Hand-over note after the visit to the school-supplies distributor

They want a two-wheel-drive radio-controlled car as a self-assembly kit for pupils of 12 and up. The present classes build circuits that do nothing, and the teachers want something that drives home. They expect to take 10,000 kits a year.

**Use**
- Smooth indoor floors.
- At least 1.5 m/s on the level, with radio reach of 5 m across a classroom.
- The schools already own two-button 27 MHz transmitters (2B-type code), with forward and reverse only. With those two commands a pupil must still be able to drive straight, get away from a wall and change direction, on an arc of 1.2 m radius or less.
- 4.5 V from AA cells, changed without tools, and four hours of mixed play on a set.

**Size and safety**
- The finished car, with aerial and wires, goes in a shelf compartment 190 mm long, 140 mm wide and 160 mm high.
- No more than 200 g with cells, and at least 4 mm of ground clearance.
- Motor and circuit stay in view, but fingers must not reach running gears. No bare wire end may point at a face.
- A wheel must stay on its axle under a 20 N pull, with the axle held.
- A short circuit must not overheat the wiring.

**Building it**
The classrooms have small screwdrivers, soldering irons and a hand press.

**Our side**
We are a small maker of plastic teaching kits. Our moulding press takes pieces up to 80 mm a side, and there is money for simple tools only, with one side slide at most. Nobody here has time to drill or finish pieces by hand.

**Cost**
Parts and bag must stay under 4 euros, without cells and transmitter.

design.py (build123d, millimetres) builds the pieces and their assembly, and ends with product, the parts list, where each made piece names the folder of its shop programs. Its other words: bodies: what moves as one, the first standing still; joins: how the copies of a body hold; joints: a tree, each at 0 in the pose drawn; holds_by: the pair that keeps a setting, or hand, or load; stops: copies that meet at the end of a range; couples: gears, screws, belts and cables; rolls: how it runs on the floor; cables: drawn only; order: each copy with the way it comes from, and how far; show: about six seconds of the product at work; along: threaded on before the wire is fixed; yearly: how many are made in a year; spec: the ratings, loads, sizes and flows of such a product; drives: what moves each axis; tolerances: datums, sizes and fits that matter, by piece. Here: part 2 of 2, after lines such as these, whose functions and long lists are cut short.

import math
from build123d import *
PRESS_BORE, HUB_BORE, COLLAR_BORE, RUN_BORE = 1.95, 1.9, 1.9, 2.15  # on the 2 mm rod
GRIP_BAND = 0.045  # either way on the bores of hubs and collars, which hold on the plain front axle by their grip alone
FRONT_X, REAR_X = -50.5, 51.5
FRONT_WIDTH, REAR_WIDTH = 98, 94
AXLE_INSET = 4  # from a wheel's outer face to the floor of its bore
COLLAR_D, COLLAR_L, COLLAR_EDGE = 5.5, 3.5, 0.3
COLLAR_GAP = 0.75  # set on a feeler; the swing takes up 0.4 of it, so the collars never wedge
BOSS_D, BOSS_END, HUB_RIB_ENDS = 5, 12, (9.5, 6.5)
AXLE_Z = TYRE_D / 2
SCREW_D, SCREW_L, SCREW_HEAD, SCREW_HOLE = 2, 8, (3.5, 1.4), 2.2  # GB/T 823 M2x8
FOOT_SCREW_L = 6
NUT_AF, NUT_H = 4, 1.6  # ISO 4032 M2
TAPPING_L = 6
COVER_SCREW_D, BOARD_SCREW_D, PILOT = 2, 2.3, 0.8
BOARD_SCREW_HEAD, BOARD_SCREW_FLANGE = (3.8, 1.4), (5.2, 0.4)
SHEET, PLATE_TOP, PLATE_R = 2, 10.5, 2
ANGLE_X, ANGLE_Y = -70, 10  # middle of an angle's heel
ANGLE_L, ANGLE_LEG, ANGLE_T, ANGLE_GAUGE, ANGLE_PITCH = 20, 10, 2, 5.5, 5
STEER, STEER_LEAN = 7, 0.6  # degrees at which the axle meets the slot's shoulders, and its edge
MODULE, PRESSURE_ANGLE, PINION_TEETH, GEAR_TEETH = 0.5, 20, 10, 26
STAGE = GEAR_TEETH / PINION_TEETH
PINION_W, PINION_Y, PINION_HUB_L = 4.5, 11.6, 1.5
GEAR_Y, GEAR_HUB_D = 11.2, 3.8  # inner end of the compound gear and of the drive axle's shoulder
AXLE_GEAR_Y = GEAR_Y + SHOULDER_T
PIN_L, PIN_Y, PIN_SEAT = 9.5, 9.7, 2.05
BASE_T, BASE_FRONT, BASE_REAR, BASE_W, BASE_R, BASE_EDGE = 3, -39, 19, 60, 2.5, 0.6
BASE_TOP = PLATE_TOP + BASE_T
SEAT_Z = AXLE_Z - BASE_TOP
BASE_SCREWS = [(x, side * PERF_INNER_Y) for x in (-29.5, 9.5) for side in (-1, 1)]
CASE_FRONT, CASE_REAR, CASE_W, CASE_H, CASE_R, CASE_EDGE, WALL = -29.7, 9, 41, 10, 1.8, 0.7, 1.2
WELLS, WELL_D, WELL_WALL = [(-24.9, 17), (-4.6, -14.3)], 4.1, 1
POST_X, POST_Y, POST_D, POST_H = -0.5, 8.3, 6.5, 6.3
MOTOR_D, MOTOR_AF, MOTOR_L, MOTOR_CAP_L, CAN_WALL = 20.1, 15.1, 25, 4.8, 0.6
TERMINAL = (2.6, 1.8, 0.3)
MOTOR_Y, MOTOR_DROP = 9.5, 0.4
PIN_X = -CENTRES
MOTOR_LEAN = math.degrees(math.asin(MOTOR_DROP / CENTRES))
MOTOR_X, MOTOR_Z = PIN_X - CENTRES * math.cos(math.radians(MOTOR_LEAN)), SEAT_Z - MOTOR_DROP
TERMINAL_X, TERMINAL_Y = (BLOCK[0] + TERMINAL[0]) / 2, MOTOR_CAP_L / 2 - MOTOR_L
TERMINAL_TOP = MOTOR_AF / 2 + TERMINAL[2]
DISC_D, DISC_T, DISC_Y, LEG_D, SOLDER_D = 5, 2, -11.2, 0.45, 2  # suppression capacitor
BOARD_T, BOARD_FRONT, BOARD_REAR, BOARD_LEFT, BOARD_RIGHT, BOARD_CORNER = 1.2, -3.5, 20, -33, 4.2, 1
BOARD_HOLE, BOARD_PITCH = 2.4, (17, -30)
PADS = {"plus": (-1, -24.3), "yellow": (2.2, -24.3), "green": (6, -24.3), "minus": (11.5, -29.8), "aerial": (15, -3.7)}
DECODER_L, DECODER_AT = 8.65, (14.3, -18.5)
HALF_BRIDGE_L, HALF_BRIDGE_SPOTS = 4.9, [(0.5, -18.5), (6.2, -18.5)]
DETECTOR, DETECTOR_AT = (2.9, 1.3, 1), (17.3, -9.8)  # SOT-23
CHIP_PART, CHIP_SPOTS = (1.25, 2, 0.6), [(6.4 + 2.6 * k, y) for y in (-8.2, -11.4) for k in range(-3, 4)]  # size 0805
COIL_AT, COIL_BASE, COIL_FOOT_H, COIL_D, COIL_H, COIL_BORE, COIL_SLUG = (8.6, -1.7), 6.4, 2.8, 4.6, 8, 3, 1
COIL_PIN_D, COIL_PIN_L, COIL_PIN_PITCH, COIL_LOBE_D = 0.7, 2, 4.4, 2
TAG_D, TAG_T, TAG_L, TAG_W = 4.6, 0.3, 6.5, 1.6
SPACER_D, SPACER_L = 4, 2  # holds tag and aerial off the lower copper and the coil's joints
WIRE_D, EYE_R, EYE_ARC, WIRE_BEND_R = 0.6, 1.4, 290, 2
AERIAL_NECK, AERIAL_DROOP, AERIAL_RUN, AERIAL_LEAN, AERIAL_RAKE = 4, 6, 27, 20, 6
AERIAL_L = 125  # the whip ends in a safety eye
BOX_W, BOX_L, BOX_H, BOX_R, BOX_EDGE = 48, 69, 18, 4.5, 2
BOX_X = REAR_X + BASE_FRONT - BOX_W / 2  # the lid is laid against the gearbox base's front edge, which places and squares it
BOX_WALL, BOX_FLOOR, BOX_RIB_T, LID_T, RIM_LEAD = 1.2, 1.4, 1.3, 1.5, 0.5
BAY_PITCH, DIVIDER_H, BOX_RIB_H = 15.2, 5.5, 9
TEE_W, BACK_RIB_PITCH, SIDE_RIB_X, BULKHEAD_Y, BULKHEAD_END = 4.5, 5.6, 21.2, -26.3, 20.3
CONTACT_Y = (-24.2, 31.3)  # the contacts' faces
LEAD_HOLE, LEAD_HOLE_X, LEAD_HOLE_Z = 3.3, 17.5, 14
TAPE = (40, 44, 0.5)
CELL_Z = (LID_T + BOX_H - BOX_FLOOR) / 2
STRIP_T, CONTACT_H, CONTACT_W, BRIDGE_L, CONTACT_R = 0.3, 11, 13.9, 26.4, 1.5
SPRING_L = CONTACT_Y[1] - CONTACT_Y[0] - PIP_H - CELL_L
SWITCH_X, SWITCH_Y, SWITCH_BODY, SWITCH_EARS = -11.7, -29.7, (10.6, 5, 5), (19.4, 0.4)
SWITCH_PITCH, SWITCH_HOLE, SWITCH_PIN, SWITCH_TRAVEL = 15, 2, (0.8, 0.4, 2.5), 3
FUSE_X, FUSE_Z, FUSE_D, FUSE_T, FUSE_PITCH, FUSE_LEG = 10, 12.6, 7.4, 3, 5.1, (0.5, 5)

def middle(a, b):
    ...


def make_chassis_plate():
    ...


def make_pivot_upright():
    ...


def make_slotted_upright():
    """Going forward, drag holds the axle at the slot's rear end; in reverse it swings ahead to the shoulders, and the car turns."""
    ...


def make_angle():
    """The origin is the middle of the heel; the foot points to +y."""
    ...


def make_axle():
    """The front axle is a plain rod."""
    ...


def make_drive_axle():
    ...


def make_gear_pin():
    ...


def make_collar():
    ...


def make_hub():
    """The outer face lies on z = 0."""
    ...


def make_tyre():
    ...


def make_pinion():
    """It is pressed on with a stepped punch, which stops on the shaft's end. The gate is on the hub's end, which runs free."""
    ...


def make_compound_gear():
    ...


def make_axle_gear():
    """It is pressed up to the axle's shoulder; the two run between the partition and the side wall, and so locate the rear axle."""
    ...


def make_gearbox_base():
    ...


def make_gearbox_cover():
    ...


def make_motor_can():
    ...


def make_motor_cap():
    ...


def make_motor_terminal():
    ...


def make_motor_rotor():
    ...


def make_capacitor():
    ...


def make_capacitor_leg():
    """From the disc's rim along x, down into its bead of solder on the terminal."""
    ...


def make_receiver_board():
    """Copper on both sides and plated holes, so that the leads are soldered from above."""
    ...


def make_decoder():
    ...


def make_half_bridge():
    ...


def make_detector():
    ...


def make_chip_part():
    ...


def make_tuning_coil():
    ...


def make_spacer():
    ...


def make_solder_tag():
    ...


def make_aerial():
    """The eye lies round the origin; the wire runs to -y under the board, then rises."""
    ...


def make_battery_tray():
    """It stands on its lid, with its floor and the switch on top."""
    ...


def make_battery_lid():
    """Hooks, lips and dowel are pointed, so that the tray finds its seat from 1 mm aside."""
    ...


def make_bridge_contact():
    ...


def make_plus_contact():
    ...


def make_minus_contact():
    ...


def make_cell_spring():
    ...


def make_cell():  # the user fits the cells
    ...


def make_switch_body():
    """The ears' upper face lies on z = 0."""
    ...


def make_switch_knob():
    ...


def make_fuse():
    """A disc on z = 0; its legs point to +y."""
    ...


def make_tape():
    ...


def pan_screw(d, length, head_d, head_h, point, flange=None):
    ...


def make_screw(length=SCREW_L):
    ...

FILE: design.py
def make_tapping_screw(d):
    return pan_screw(d, TAPPING_L, 1.9 * d, 0.83 * d, (0.4 * d, 0.8 * d))


def make_board_screw():
    return pan_screw(BOARD_SCREW_D, TAPPING_L, *BOARD_SCREW_HEAD, (0.4 * BOARD_SCREW_D, 0.8 * BOARD_SCREW_D), BOARD_SCREW_FLANGE)


def make_nut():
    with BuildPart() as nut:
        Cylinder(0.58 * NUT_AF, NUT_H, align=(Align.CENTER, Align.CENTER, Align.MIN))
        chamfer(nut.edges().filter_by(GeomType.CIRCLE), 0.3)
        with BuildSketch():
            RegularPolygon(NUT_AF / 2, 6, major_radius=False)
            Circle(SCREW_D / 2, mode=Mode.SUBTRACT)
        extrude(amount=NUT_H, mode=Mode.INTERSECT)
    return nut.part


# ---------------------------------------------------------------- places

ANGLE_SCREW_X = (ANGLE_X - ANGLE_PITCH, ANGLE_X + ANGLE_PITCH)
SIDE_SCREW_Z = PLATE_TOP + ANGLE_GAUGE
FOOT_SCREWS = [(x, side * (ANGLE_Y - ANGLE_GAUGE)) for side in (-1, 1) for x in ANGLE_SCREW_X]
BOARD_HOLES = [(x, y) for x in (0, BOARD_PITCH[0]) for y in (0, BOARD_PITCH[1])]
COIL_PINS = [(COIL_AT[0] + side * COIL_PIN_PITCH / 2, COIL_AT[1]) for side in (-1, 1)]
AERIAL_BENDS = [(-90, WIRE_BEND_R, AERIAL_DROOP, AERIAL_RUN), (AERIAL_RAKE - 180, WIRE_BEND_R, 90 + AERIAL_DROOP - AERIAL_LEAN, AERIAL_L),
                (180, EYE_R, EYE_ARC, 0)]  # turn about the wire, radius, angle, straight after it
LEG_SPREAD = math.degrees(math.atan2(TERMINAL_X, DISC_Y - TERMINAL_Y))
LEG_L = math.hypot(TERMINAL_X, DISC_Y - TERMINAL_Y) - DISC_D / 2 + 0.5
LEG_DROP = DISC_T / 2 - TERMINAL[2] - LEG_D / 2

GEARBOX = Pos(REAR_X, 0, BASE_TOP)
MOTOR = GEARBOX * Pos(MOTOR_X, MOTOR_Y, MOTOR_Z)
DISC = MOTOR * Pos(0, DISC_Y, (MOTOR_AF + DISC_T) / 2)
BOARD = GEARBOX * Pos(POST_X, POST_Y, CASE_H + POST_H)
AERIAL_POST = BOARD * Pos(BOARD_PITCH[0], 0, -SPACER_L)
BOX = Pos(BOX_X, 0, PLATE_TOP + TAPE[2])
SWITCH = BOX * Pos(SWITCH_X, SWITCH_Y, BOX_H - BOX_FLOOR)
FACING = {1: Rot(-90, 0, 0), -1: Rot(90, 0, 0)}  # a piece's z toward +y or -y
FUSE = BOX * Pos(FUSE_X, BULKHEAD_Y - BOX_RIB_T / 2 - FUSE_T, FUSE_Z) * FACING[1]
CONTACTS = [(Pos(x, y - way * STRIP_T, CELL_Z) * FACING[way], make) for x, y, way, make in (
    (BAY_PITCH / 2, CONTACT_Y[0], 1, make_bridge_contact), (-BAY_PITCH / 2, CONTACT_Y[1], -1, make_bridge_contact),
    (-BAY_PITCH, CONTACT_Y[0], 1, make_minus_contact), (BAY_PITCH, CONTACT_Y[1], -1, make_plus_contact))]
WHEEL_SPIN = (25, 25, 20, 15)
WHEEL_SPOTS = [(x, width, side) for x, width in ((FRONT_X, FRONT_WIDTH), (REAR_X, REAR_WIDTH)) for side in (-1, 1)]
WHEELS = [Pos(x, side * width / 2, AXLE_Z) * FACING[-side] * Rot(0, 0, side * spin) for (x, width, side), spin in zip(WHEEL_SPOTS, WHEEL_SPIN)]
SPRING_SEATS = [(-BAY_PITCH, CONTACT_Y[0], 1), (0, CONTACT_Y[1], -1), (BAY_PITCH, CONTACT_Y[0], 1)]  # x, y, the way it pushes

if __name__ == "__main__":
    angle, collar, hub, tyre, screw, nut = make_angle(), make_collar(), make_hub(), make_tyre(), make_screw(), make_nut()
    terminal, leg, bridge, spring, cell = make_motor_terminal(), make_capacitor_leg(), make_bridge_contact(), make_cell_spring(), make_cell()
    foot_screw, cover_screw = make_screw(FOOT_SCREW_L), make_tapping_screw(COVER_SCREW_D)
    half_bridge, chip_part = make_half_bridge(), make_chip_part()
    assembly = Compound(children=[
        Pos(0, 0, PLATE_TOP - SHEET) * make_chassis_plate(),  # Chassis plate-1
        Pos(ANGLE_X, -ANGLE_Y, PLATE_TOP) * angle,  # Angle-1
        Pos(ANGLE_X, ANGLE_Y, PLATE_TOP) * Rot(0, 0, 180) * angle,  # Angle-2
        Pos(FRONT_X, -ANGLE_Y, AXLE_Z) * FACING[-1] * make_slotted_upright(),  # Slotted upright-1
        Pos(FRONT_X, ANGLE_Y + SHEET, AXLE_Z) * FACING[-1] * make_pivot_upright(),  # Pivot upright-1
        Pos(FRONT_X, 0, AXLE_Z) * FACING[1] * make_axle(),  # Axle-1
        Pos(REAR_X, 0, AXLE_Z) * FACING[1] * make_drive_axle(),  # Drive axle-1
        *[Pos(FRONT_X, side * (ANGLE_Y + SHEET + COLLAR_GAP + COLLAR_L / 2), AXLE_Z) * FACING[1] * collar for side in (-1, 1)],  # Collar
        *[place * hub for place in WHEELS],  # Hub
        *[place * tyre for place in WHEELS],  # Tyre
        GEARBOX * make_gearbox_base(),  # Gearbox base-1
        GEARBOX * make_gearbox_cover(),  # Gearbox cover-1
        GEARBOX * Pos(0, AXLE_GEAR_Y, SEAT_Z) * FACING[1] * Rot(0, 0, 180 / GEAR_TEETH) * make_axle_gear(),  # Axle gear-1
        GEARBOX * Pos(PIN_X, GEAR_Y, SEAT_Z) * FACING[1] * make_compound_gear(),  # Compound gear-1
        GEARBOX * Pos(PIN_X, PIN_Y + PIN_L / 2, SEAT_Z) * FACING[1] * make_gear_pin(),  # Gear pin-1
        GEARBOX * Pos(MOTOR_X, PINION_Y, MOTOR_Z) * FACING[1] * Rot(0, 0, 180 / PINION_TEETH - MOTOR_LEAN * (1 + STAGE)) * make_pinion(),  # Pinion-1
        MOTOR * make_motor_can(),  # Motor can-1
        MOTOR * make_motor_cap(),  # Motor cap-1
        MOTOR * make_motor_rotor(),  # Motor rotor-1
        *[MOTOR * Pos(side * TERMINAL_X, TERMINAL_Y, MOTOR_AF / 2) * terminal for side in (-1, 1)],  # Motor terminal
        DISC * make_capacitor(),  # Capacitor-1
        *[DISC * Rot(0, 0, side * LEG_SPREAD - 90) * Pos(DISC_D / 2, 0, 0) * leg for side in (-1, 1)],  # Capacitor leg
        BOARD * make_receiver_board(),  # Receiver board-1
        BOARD * Pos(*DECODER_AT, BOARD_T) * make_decoder(),  # Decoder-1
        *[BOARD * Pos(x, y, BOARD_T) * half_bridge for x, y in HALF_BRIDGE_SPOTS],  # Half bridge
        BOARD * Pos(*DETECTOR_AT, BOARD_T) * make_detector(),  # Detector-1
        *[BOARD * Pos(x, y, BOARD_T) * chip_part for x, y in CHIP_SPOTS],  # Chip part
        BOARD * Pos(*COIL_AT, BOARD_T) * make_tuning_coil(),  # Tuning coil-1
        AERIAL_POST * make_spacer(),  # Spacer-1
        AERIAL_POST * Pos(0, 0, -TAG_T) * make_solder_tag(),  # Solder tag-1
        AERIAL_POST * Pos(0, 0, -TAG_T - WIRE_D / 2) * make_aerial(),  # Aerial-1
        Pos(BOX_X, 0, PLATE_TOP) * make_tape(),  # Tape-1
        BOX * make_battery_lid(),  # Battery lid-1
        BOX * make_battery_tray(),  # Battery tray-1
        *[BOX * place * bridge for place, _ in CONTACTS[:2]],  # Bridge contact
        BOX * CONTACTS[2][0] * make_minus_contact(),  # Minus contact-1
        BOX * CONTACTS[3][0] * make_plus_contact(),  # Plus contact-1
        *[BOX * Pos(x, y, CELL_Z) * FACING[way] * spring for x, y, way in SPRING_SEATS],  # Cell spring
        *[BOX * Pos(x, y + way * SPRING_L, CELL_Z) * FACING[way] * cell for x, y, way in SPRING_SEATS],  # Cell
        SWITCH * make_switch_body(),  # Switch body-1
        SWITCH * Pos(SWITCH_TRAVEL / 2, 0, 0) * make_switch_knob(),  # Switch knob-1
        FUSE * make_fuse(),  # Fuse-1
        *[Pos(x, side * (ANGLE_Y - ANGLE_T), SIDE_SCREW_Z) * FACING[-side] * screw for side in (-1, 1) for x in ANGLE_SCREW_X],  # Screw
        *[Pos(x, side * (ANGLE_Y + SHEET), SIDE_SCREW_Z) * FACING[side] * nut for side in (-1, 1) for x in ANGLE_SCREW_X],  # Nut
        *[Pos(x, y, PLATE_TOP + ANGLE_T) * foot_screw for x, y in FOOT_SCREWS],  # Foot screw
        *[Pos(x, y, PLATE_TOP - SHEET - NUT_H) * nut for x, y in FOOT_SCREWS],  # Nut
        *[GEARBOX * Pos(x, y, 0) * screw for x, y in BASE_SCREWS],  # Screw
        *[GEARBOX * Pos(x, y, -BASE_T - SHEET - NUT_H) * nut for x, y in BASE_SCREWS],  # Nut
        AERIAL_POST * Pos(0, 0, SPACER_L + BOARD_T) * screw,  # Screw-9
        AERIAL_POST * Pos(0, 0, -TAG_T - WIRE_D - NUT_H) * nut,  # Nut-13
        *[GEARBOX * Pos(x, y, SEAT_Z + WALL) * cover_screw for x, y in WELLS],  # Cover screw
        BOARD * Pos(0, 0, BOARD_T) * make_board_screw(),  # Board screw-1
    ])


# ---------------------------------------------------------------- product

def made(name, material, finish, **more):
    return {name: {"folder": name.lower().replace(" ", "_"), "material": material, "finish": finish, **more}}


def copies(name, *numbers):
    return [f"{name}-{k}" for k in numbers]


def holder(name, material, finish, grams):
    return {name: {"bought": HOLDER_NAME, "material": material, "finish": finish, "grams": grams}}


def spot(place, x=0, y=0, z=0):
    return list((place * Pos(x, y, z)).position)


MOTOR_NAME = "130 DC motor 3 V, 1.5 to 4.5 V, 8700 rpm, stall 1.1 A, knurled shaft"
HOLDER_NAME = "battery holder 3 x AA, clear, with 3 A slide switch, resettable fuse (holds 0.9 A, trips at 1.8 A) and 26 AWG leads"
CAPACITOR_NAME = "ceramic disc capacitor 100 nF 50 V"
BOARD_PARTS = ["Decoder-1", *copies("Half bridge", 1, 2), "Detector-1", *copies("Chip part", *range(1, len(CHIP_SPOTS) + 1))]  # reflowed
X, Y, Z = [1, 0, 0], [0, 1, 0], [0, 0, 1]
LEFT, DOWN = [0, -1, 0], [0, 0, -1]
LEAD_D, THIN_LEAD_D, SLEEVE_D = 1.2, 1.1, 2.2
GLUE_D, GLUE_Y = 4.6, (-29.5, -31)


def lead(d, finish, start, points, end):
    """A lead through points on the chassis; start and end are its directions there."""
    ways = [start, *[(Vector(b) - Vector(a)).normalized() + (Vector(c) - Vector(b)).normalized() for a, b, c in zip(points, points[1:], points[2:])], end]
    return {"d": d, "finish": finish, "through": [["chassis", list(p), list(Vector(way).normalized())] for p, way in zip(points, ways)]}


def sleeve(cable, first, last):
    return {"d": SLEEVE_D, "finish": "black rubber", "through": cable["through"][first:last]}


def pad(name):
    return spot(BOARD, *PADS[name], BOARD_T)


def fuse_leg(side):
    return spot(FUSE, side * FUSE_PITCH / 2, FUSE_LEG[1], FUSE_T / 2)


def terminal_top(side):
    return spot(MOTOR, side * (TERMINAL_X + 0.6), TERMINAL_Y - 0.5, TERMINAL_TOP)


def rolled_into_mesh(x):
    """A gear comes down behind the pinion that drives it, and rolls on its pitch point into its seat."""
    return {"turn": {"at": spot(GEARBOX, x - MODULE * GEAR_TEETH / 2, 0, SEAT_Z), "axis": LEFT, "angle": 15}, "path": [[1.5, 0, 1], [0, 0, 25]]}


PIN_TIP = -SWITCH_BODY[2] - SWITCH_PIN[2]
PLUS_LEAD = lead(LEAD_D, "red plastic", (0.1, -1, 0.5), [
    spot(BOX, 20.3, CONTACT_Y[1], 14.2), *[spot(BOX, x, y, z) for x, y, z in ((21.1, 26, 15.5), (21.5, 16, 15.5), (21.5, -16, 15.5), (21.5, -25, 15.4), (20, -29.6, 14.8))],
    spot(BOX, LEAD_HOLE_X + 0.7, BOX_WALL / 2 - BOX_L / 2, LEAD_HOLE_Z), (7, -40, 26), (10.5, -50, 31), (21, -57, 43), (35, -56, 57),
    (42, -55, 60), (48, -50, 59), (54, -40, 55), (54, -26, 42), pad("plus")], (-0.2, 0.5, -1))
MINUS_LEAD = lead(LEAD_D, "black plastic", (1, 0, 0.4), [
    fuse_leg(1), spot(BOX, 16, -29.6, 11.8),
    spot(BOX, LEAD_HOLE_X - 0.7, BOX_WALL / 2 - BOX_L / 2, LEAD_HOLE_Z), (5.5, -40, 24.6), (12, -48, 28.5), (24, -57, 39),
    (42, -61, 52), (50, -59, 53), (57, -49, 50), (62, -33, 41), pad("minus")], (0, 0.7, -1))

product = {
    "name": "Two-wheel-drive radio-controlled kit car",
    "yearly": 10000,
    "spec": {"size": [155, None, None], "grams": 170, "volts": 4.5, "run_hours": 4},  # the mass is an estimate, with three alkaline cells
    "pieces": {
        **made("Chassis plate", "acrylic", "black plastic"),
        **made("Slotted upright", "acrylic", "black plastic"),
        **made("Pivot upright", "acrylic", "black plastic"),
        **made("Angle", "ABS", "#1c1c1c plastic"),
        **made("Axle", "steel C45", "nickel"),
        **made("Drive axle", "steel C45", "nickel"),
        **made("Gear pin", "steel C45", "nickel"),
        **made("Collar", "HDPE", "white plastic"),
        **made("Hub", "PP", "#c4140e plastic"),
        **made("Tyre", "TPE", "#383838 rubber"),
        **made("Gearbox base", "ABS", "#ffd010 plastic"),
        **made("Gearbox cover", "ABS", "#ffd010 plastic"),
        **made("Pinion", "acetal (POM)", "white plastic"),
        **made("Compound gear", "PA6", "white plastic"),
        **made("Axle gear", "acetal (POM)", "white plastic"),
        **made("Receiver board", "FR4", "#a5602a plastic"),
        **made("Aerial", "spring steel", "steel"),
        **holder("Battery tray", "PC", "clear", 12),
        **holder("Bridge contact", "steel", "nickel", 0.65),
        **holder("Plus contact", "steel", "nickel", 0.35),
        **holder("Minus contact", "steel", "nickel", 0.35),
        **holder("Cell spring", "spring steel", "nickel", 0.1),
        **holder("Switch body", "steel", "nickel", 0.8),
        **holder("Switch knob", "acetal", "black plastic", 0.1),
        **holder("Fuse", "epoxy", "#d8cfa0 paint", 0.2),
        "Battery lid": {"bought": "snap-on lid, sold with the 3 x AA holder", "material": "PC", "finish": "clear", "grams": 6},
        "Motor can": {"bought": MOTOR_NAME, "material": "steel", "finish": "zinc steel", "grams": 10},
        "Motor cap": {"bought": MOTOR_NAME, "material": "PA6", "finish": "#c98a1e plastic", "grams": 1.2},
        "Motor terminal": {"bought": MOTOR_NAME, "material": "brass", "finish": "tin"},
        "Motor rotor": {"bought": MOTOR_NAME, "material": "steel", "finish": "steel", "grams": 5.7},
        "Capacitor": {"bought": CAPACITOR_NAME, "material": "ceramic", "finish": "#a8502d paint", "grams": 0.1},
        "Capacitor leg": {"bought": CAPACITOR_NAME, "material": "copper", "finish": "tin"},
        "Decoder": {"bought": "8-bit microcontroller SO-14, programmed for the 2B code and the stall cut-out", "material": "epoxy", "finish": "black plastic", "grams": 0.13},
        "Half bridge": {"bought": "dual MOSFET SO-8, N and P channel, 20 V 4 A, logic level", "material": "epoxy", "finish": "black plastic", "grams": 0.08},
        "Detector": {"bought": "NPN RF transistor SOT-23", "material": "epoxy", "finish": "black plastic", "grams": 0.01},
        "Chip part": {"bought": "chip resistor or capacitor, size 0805", "material": "ceramic", "finish": "#d8cfa0 paint", "grams": 0.005},
        "Tuning coil": {"bought": "slug-tuned RF coil 0.75 uH, 27 MHz", "material": "PP", "finish": "#bfae88 plastic", "grams": 0.4},
        "Spacer": {"bought": "spacer sleeve for M2, 4 x 2.2 x 2", "material": "brass", "finish": "nickel", "grams": 0.15},
        "Solder tag": {"bought": "ring solder tag M2", "material": "brass", "finish": "tin", "grams": 0.05},
        "Cell": {"bought": "CELL AA", "finish": "#c9c9ce paint", "grams": 23},
        "Tape": {"bought": "double-sided acrylic foam tape pad 40 x 44 x 0.5", "material": "foam", "finish": "clear", "grams": 0.7},
        **{name: {"bought": f"GB/T 823 M2x{length} cross pan head screw", "material": "steel", "finish": "blackened steel", "grams": grams,
                  "threads": [{"male": True, "d": SCREW_D, "pitch": 0.4, "from": [0, 0, 0], "to": [0, 0, -length]}]}
           for name, length, grams in (("Screw", SCREW_L, 0.25), ("Foot screw", FOOT_SCREW_L, 0.2))},
        "Nut": {"bought": "ISO4032 M2", "finish": "blackened steel"},
        "Cover screw": {"bought": "TAPPING 2x6"},
        "Board screw": {"bought": "washer-head tapping screw PWA 2.3x6", "material": "steel", "finish": "nickel", "grams": 0.25,
                        "threads": [{"male": True, "d": BOARD_SCREW_D, "pitch": -0.9, "from": [0, 0, 0], "to": [0, 0, -TAPPING_L]}]},
    },
    "tolerances": {name: {"features": [{"at": [bore / 2, 0, z], "size": [-GRIP_BAND, GRIP_BAND]}]}
                   for name, bore, z in (("Hub", HUB_BORE, middle(AXLE_INSET, BOSS_END)), ("Collar", COLLAR_BORE, 0))},
    "bodies": {
        "chassis": ["Chassis plate-1"],
        "front axle": ["Axle-1", *copies("Collar", 1, 2), *copies("Hub", 1, 2), *copies("Tyre", 1, 2)],
        "rear axle": ["Drive axle-1", "Axle gear-1", *copies("Hub", 3, 4), *copies("Tyre", 3, 4)],
        "compound gear": ["Compound gear-1"],
        "rotor": ["Motor rotor-1", "Pinion-1"],
        "knob": ["Switch knob-1"],
    },
    "joins": [
        *[[f"Tyre-{k}", f"Hub-{k}", "press"] for k in (1, 2, 3, 4)],
        *[[name, "Axle-1", "press"] for name in copies("Hub", 1, 2) + copies("Collar", 1, 2)],
        *[[name, "Drive axle-1", "press"] for name in copies("Hub", 3, 4) + ["Axle gear-1"]],
        ["Pinion-1", "Motor rotor-1", "press"],
        *[[f"Capacitor leg-{k}", f"Motor terminal-{k}", "solder"] for k in (1, 2)],
        ["Tuning coil-1", "Receiver board-1", "solder"],
        *[[name, "Receiver board-1", "solder"] for name in BOARD_PARTS],
        ["Tape-1", "Chassis plate-1", "glue"], ["Battery lid-1", "Tape-1", "glue"],  # the tape's own adhesive
        ["Battery tray-1", "Battery lid-1", "snap"],
    ],
    "joints": [
        {"name": "rear axle", "type": "hinge", "on": "chassis", "moves": "rear axle", "at": [REAR_X, 0, AXLE_Z], "axis": Y},
        {"name": "compound gear", "type": "hinge", "on": "chassis", "moves": "compound gear", "at": spot(GEARBOX, PIN_X, GEAR_Y, SEAT_Z), "axis": Y},
        {"name": "motor", "type": "hinge", "on": "chassis", "moves": "rotor", "at": spot(MOTOR), "axis": Y},
        {"name": "front axle", "type": "ball", "on": "chassis", "moves": "front axle", "at": [FRONT_X, ANGLE_Y + SHEET / 2, AXLE_Z], "axis": Y, "range": {"tilt": [0, STEER], "lean": [-STEER_LEAN, STEER_LEAN]}},
        {"name": "switch", "type": "slide", "on": "chassis", "moves": "knob", "at": spot(SWITCH), "axis": [-1, 0, 0], "range": [0, SWITCH_TRAVEL], "holds_by": ["Switch knob-1", "Switch body-1"]},
    ],
    "stops": [*[{"joint": "switch", "at": at, "between": ["Switch knob-1", "Switch body-1"]} for at in (0, SWITCH_TRAVEL)],
              {"joint": "front axle.tilt", "at": STEER, "between": ["Axle-1", "Slotted upright-1"]}],
    "couples": [
        {"follows": "compound gear", "drive": "rear axle", "ratio": -STAGE, "between": ["Compound gear-1", "Axle gear-1"]},
        {"follows": "motor", "drive": "compound gear", "ratio": -STAGE, "between": ["Pinion-1", "Compound gear-1"]},
    ],
    # At the motor's rated 3 V (fresh cells run it about a third faster): 2.9 mN m at stall, 0.6 at best efficiency, 8700 rpm unloaded; through 6.76 : 1 at 80 %
    "drives": [{"joint": "rear axle", "by": ["Motor can-1", "Motor rotor-1"], "rated": 0.003, "peak": 0.0157, "speed": 7700, "brake": False}],
    "rolls": {"along": [-1, 0, 0], "wheels": [["front axle.turn", "Tyre-1", "Tyre-2"], ["rear axle", "Tyre-3", "Tyre-4"]], "driven_by": "rear axle"},
    # Rail B+: three AA cells in series, 4.5 V; 0.3 A running, 0.8 A to and fro, 1.3 A at stall and 2.5 A for a moment on reversing; red lead from the plus contact to the receiver.
    # Return: minus contact, link, slide switch (3 A), link, resettable fuse, black lead. The switch is the only disconnect, and it cuts the drive.
    # The fuse (0.15 ohm) lies in the holder, and guards cells, leads and bare pads against a short. The decoder reads the motor's current across 0.1 ohm, and after 5 s above 0.6 A cuts the drive for 20 s, save for 2 s in the other direction.
    # Rail VDD: B+ through 100 ohms on the receiver, 4 V 5 mA, for the detector and the decoder.
    # Motor: the receiver's MOSFET H-bridge (4 A), yellow and green leads; it turns off when the signal stops.
    # Aerial: white lead from the detector to the solder tag. There is no brake or encoder, and no sensor but the 0.1 ohm resistor.
    "cables": [
        PLUS_LEAD, sleeve(PLUS_LEAD, -5, -2), MINUS_LEAD, sleeve(MINUS_LEAD, -5, -2),
        lead(GLUE_D, "#dcd9c8 plastic", LEFT, [spot(BOX, LEAD_HOLE_X, y, LEAD_HOLE_Z) for y in GLUE_Y], LEFT),
        lead(LEAD_D, "black plastic", (0.5, 0.2, -1), [spot(SWITCH, 0, 0, PIN_TIP), spot(BOX, -7, -27.8, 5.6), spot(BOX, 0, -26.3, 5.2), fuse_leg(-1)], (0.6, -0.2, 1)),
        lead(LEAD_D, "black plastic", LEFT, [spot(BOX, SWITCH_X - SWITCH_TRAVEL, CONTACT_Y[0] - STRIP_T, 4.6), spot(SWITCH, -SWITCH_TRAVEL, 0, PIN_TIP)], Z),
        lead(THIN_LEAD_D, "#f0cf20 plastic", (0, -0.6, 1), [pad("yellow"), (52, -24, 39), (48, -33, 45), (41, -39, 47), (34, -41, 44), (31, -37, 38), (33, -26, 29), terminal_top(1)], (0.4, 1, -0.5)),
        lead(THIN_LEAD_D, "#108c80 plastic", (0, -0.6, 1), [pad("green"), (55, -26, 39), (50, -36, 44), (42, -43, 46), (33, -44, 43), (28, -39, 37), (26, -27, 29), terminal_top(-1)], (0.1, 1, -0.5)),
        lead(1, "white plastic", (0.1, -0.2, 1), [pad("aerial"), (69.5, 1, 39), (78, -1, 42), (84, 3, 37), (81.5, 6.8, 30.3), spot(AERIAL_POST, TAG_L, 0, -TAG_T / 2)], (-1, 0.1, -0.1)),
    ],
    "order": [
        {"put": ["Chassis plate-1"]},
        *[step for k, name, way in ((1, "Slotted upright-1", -1), (2, "Pivot upright-1", 1)) for step in (
            {"group": f"bracket {k}", "steps": [
                {"put": [f"Angle-{k}"]},
                {"put": [name], "from": [0, way, 0], "travel": 10},
                {"put": copies("Screw", 2 * k - 1, 2 * k), "from": [0, -way, 0], "travel": 20},
                {"put": copies("Nut", 2 * k - 1, 2 * k), "from": [0, way, 0], "travel": 10}]},
            {"put": [f"@bracket {k}"], "from": Z, "travel": 20})],
        {"put": copies("Foot screw", 1, 2, 3, 4), "from": Z, "travel": 20},
        {"put": copies("Nut", 5, 6, 7, 8), "from": DOWN, "travel": 10},
        {"put": ["Gearbox base-1"], "from": Z, "travel": 20},
        {"put": copies("Screw", 5, 6, 7, 8), "from": Z, "travel": 20},
        {"put": copies("Nut", 9, 10, 11, 12), "from": DOWN, "travel": 10},
        {"group": "motor", "steps": [
            {"put": ["Motor can-1", "Motor cap-1", "Motor rotor-1", *copies("Motor terminal", 1, 2)]},
            {"put": ["Pinion-1"], "from": Y, "travel": 15},
            {"put": ["Capacitor-1", *copies("Capacitor leg", 1, 2)], "from": Z, "travel": 10}]},
        {"put": ["@motor"], "from": Z, "travel": 25},
        {"group": "idler", "steps": [{"put": ["Gear pin-1"]}, {"put": ["Compound gear-1"], "from": Y, "travel": 15}]},
        {"put": ["@idler"], **rolled_into_mesh(PIN_X)},
        {"group": "driven axle", "steps": [{"put": ["Drive axle-1"]}, {"put": ["Axle gear-1"], "from": Y, "travel": 40}]},
        {"put": ["@driven axle"], **rolled_into_mesh(0)},
        {"put": ["Gearbox cover-1"], "from": Z, "travel": 20},
        {"put": copies("Cover screw", 1, 2), "from": Z, "travel": 25},
        {"put": ["Axle-1"], "from": LEFT, "travel": 70},
        {"put": ["Collar-1"], "from": LEFT, "travel": 35},
        {"put": ["Collar-2"], "from": Y, "travel": 35},
        *[step for k, way in ((1, LEFT), (2, Y), (3, LEFT), (4, Y)) for step in (
            {"group": f"wheel {k}", "steps": [{"put": [f"Hub-{k}"]}, {"put": [f"Tyre-{k}"], "from": way, "travel": 15}]},
            {"put": [f"@wheel {k}"], "from": way, "travel": 15})],
        {"put": ["Tape-1"], "from": Z, "travel": 20},
        {"put": ["Battery lid-1"], "from": Z, "travel": 25},
        {"group": "battery box", "steps": [
            {"put": ["Battery tray-1", "Switch body-1", "Switch knob-1", "Fuse-1", "Plus contact-1", "Minus contact-1",
                     *copies("Bridge contact", 1, 2), *copies("Cell spring", 1, 2, 3)]},
            {"put": copies("Cell", 1, 2, 3), "from": DOWN, "travel": 20}]},
        {"put": ["@battery box"], "from": Z, "travel": 25},
        {"group": "receiver", "steps": [
            {"put": ["Receiver board-1"]},
            {"put": BOARD_PARTS, "from": Z, "travel": 10},
            {"put": ["Tuning coil-1"], "from": Z, "travel": 10},
            {"put": ["Screw-9"], "from": Z, "travel": 15},
            {"put": ["Spacer-1"], "from": DOWN, "travel": 10},
            {"put": ["Solder tag-1"], "from": DOWN, "travel": 10},
            {"put": ["Aerial-1"], "from": DOWN, "travel": 10},
            {"put": ["Nut-13"], "from": DOWN, "travel": 10}]},
        {"put": ["@receiver"], "from": Z, "travel": 20},
        {"put": ["Board screw-1"], "from": Z, "travel": 15},
    ],
    "show": [{"move": {"switch": SWITCH_TRAVEL}, "seconds": 0.6}, {"move": {"rear axle": -720}, "seconds": 2.2},
             {"move": {"front axle.tilt": STEER, "rear axle": -660}, "seconds": 0.6}, {"move": {"rear axle": -60}, "seconds": 2}, {"move": {"front axle.tilt": 0, "rear axle": -120}, "seconds": 0.6}],
}
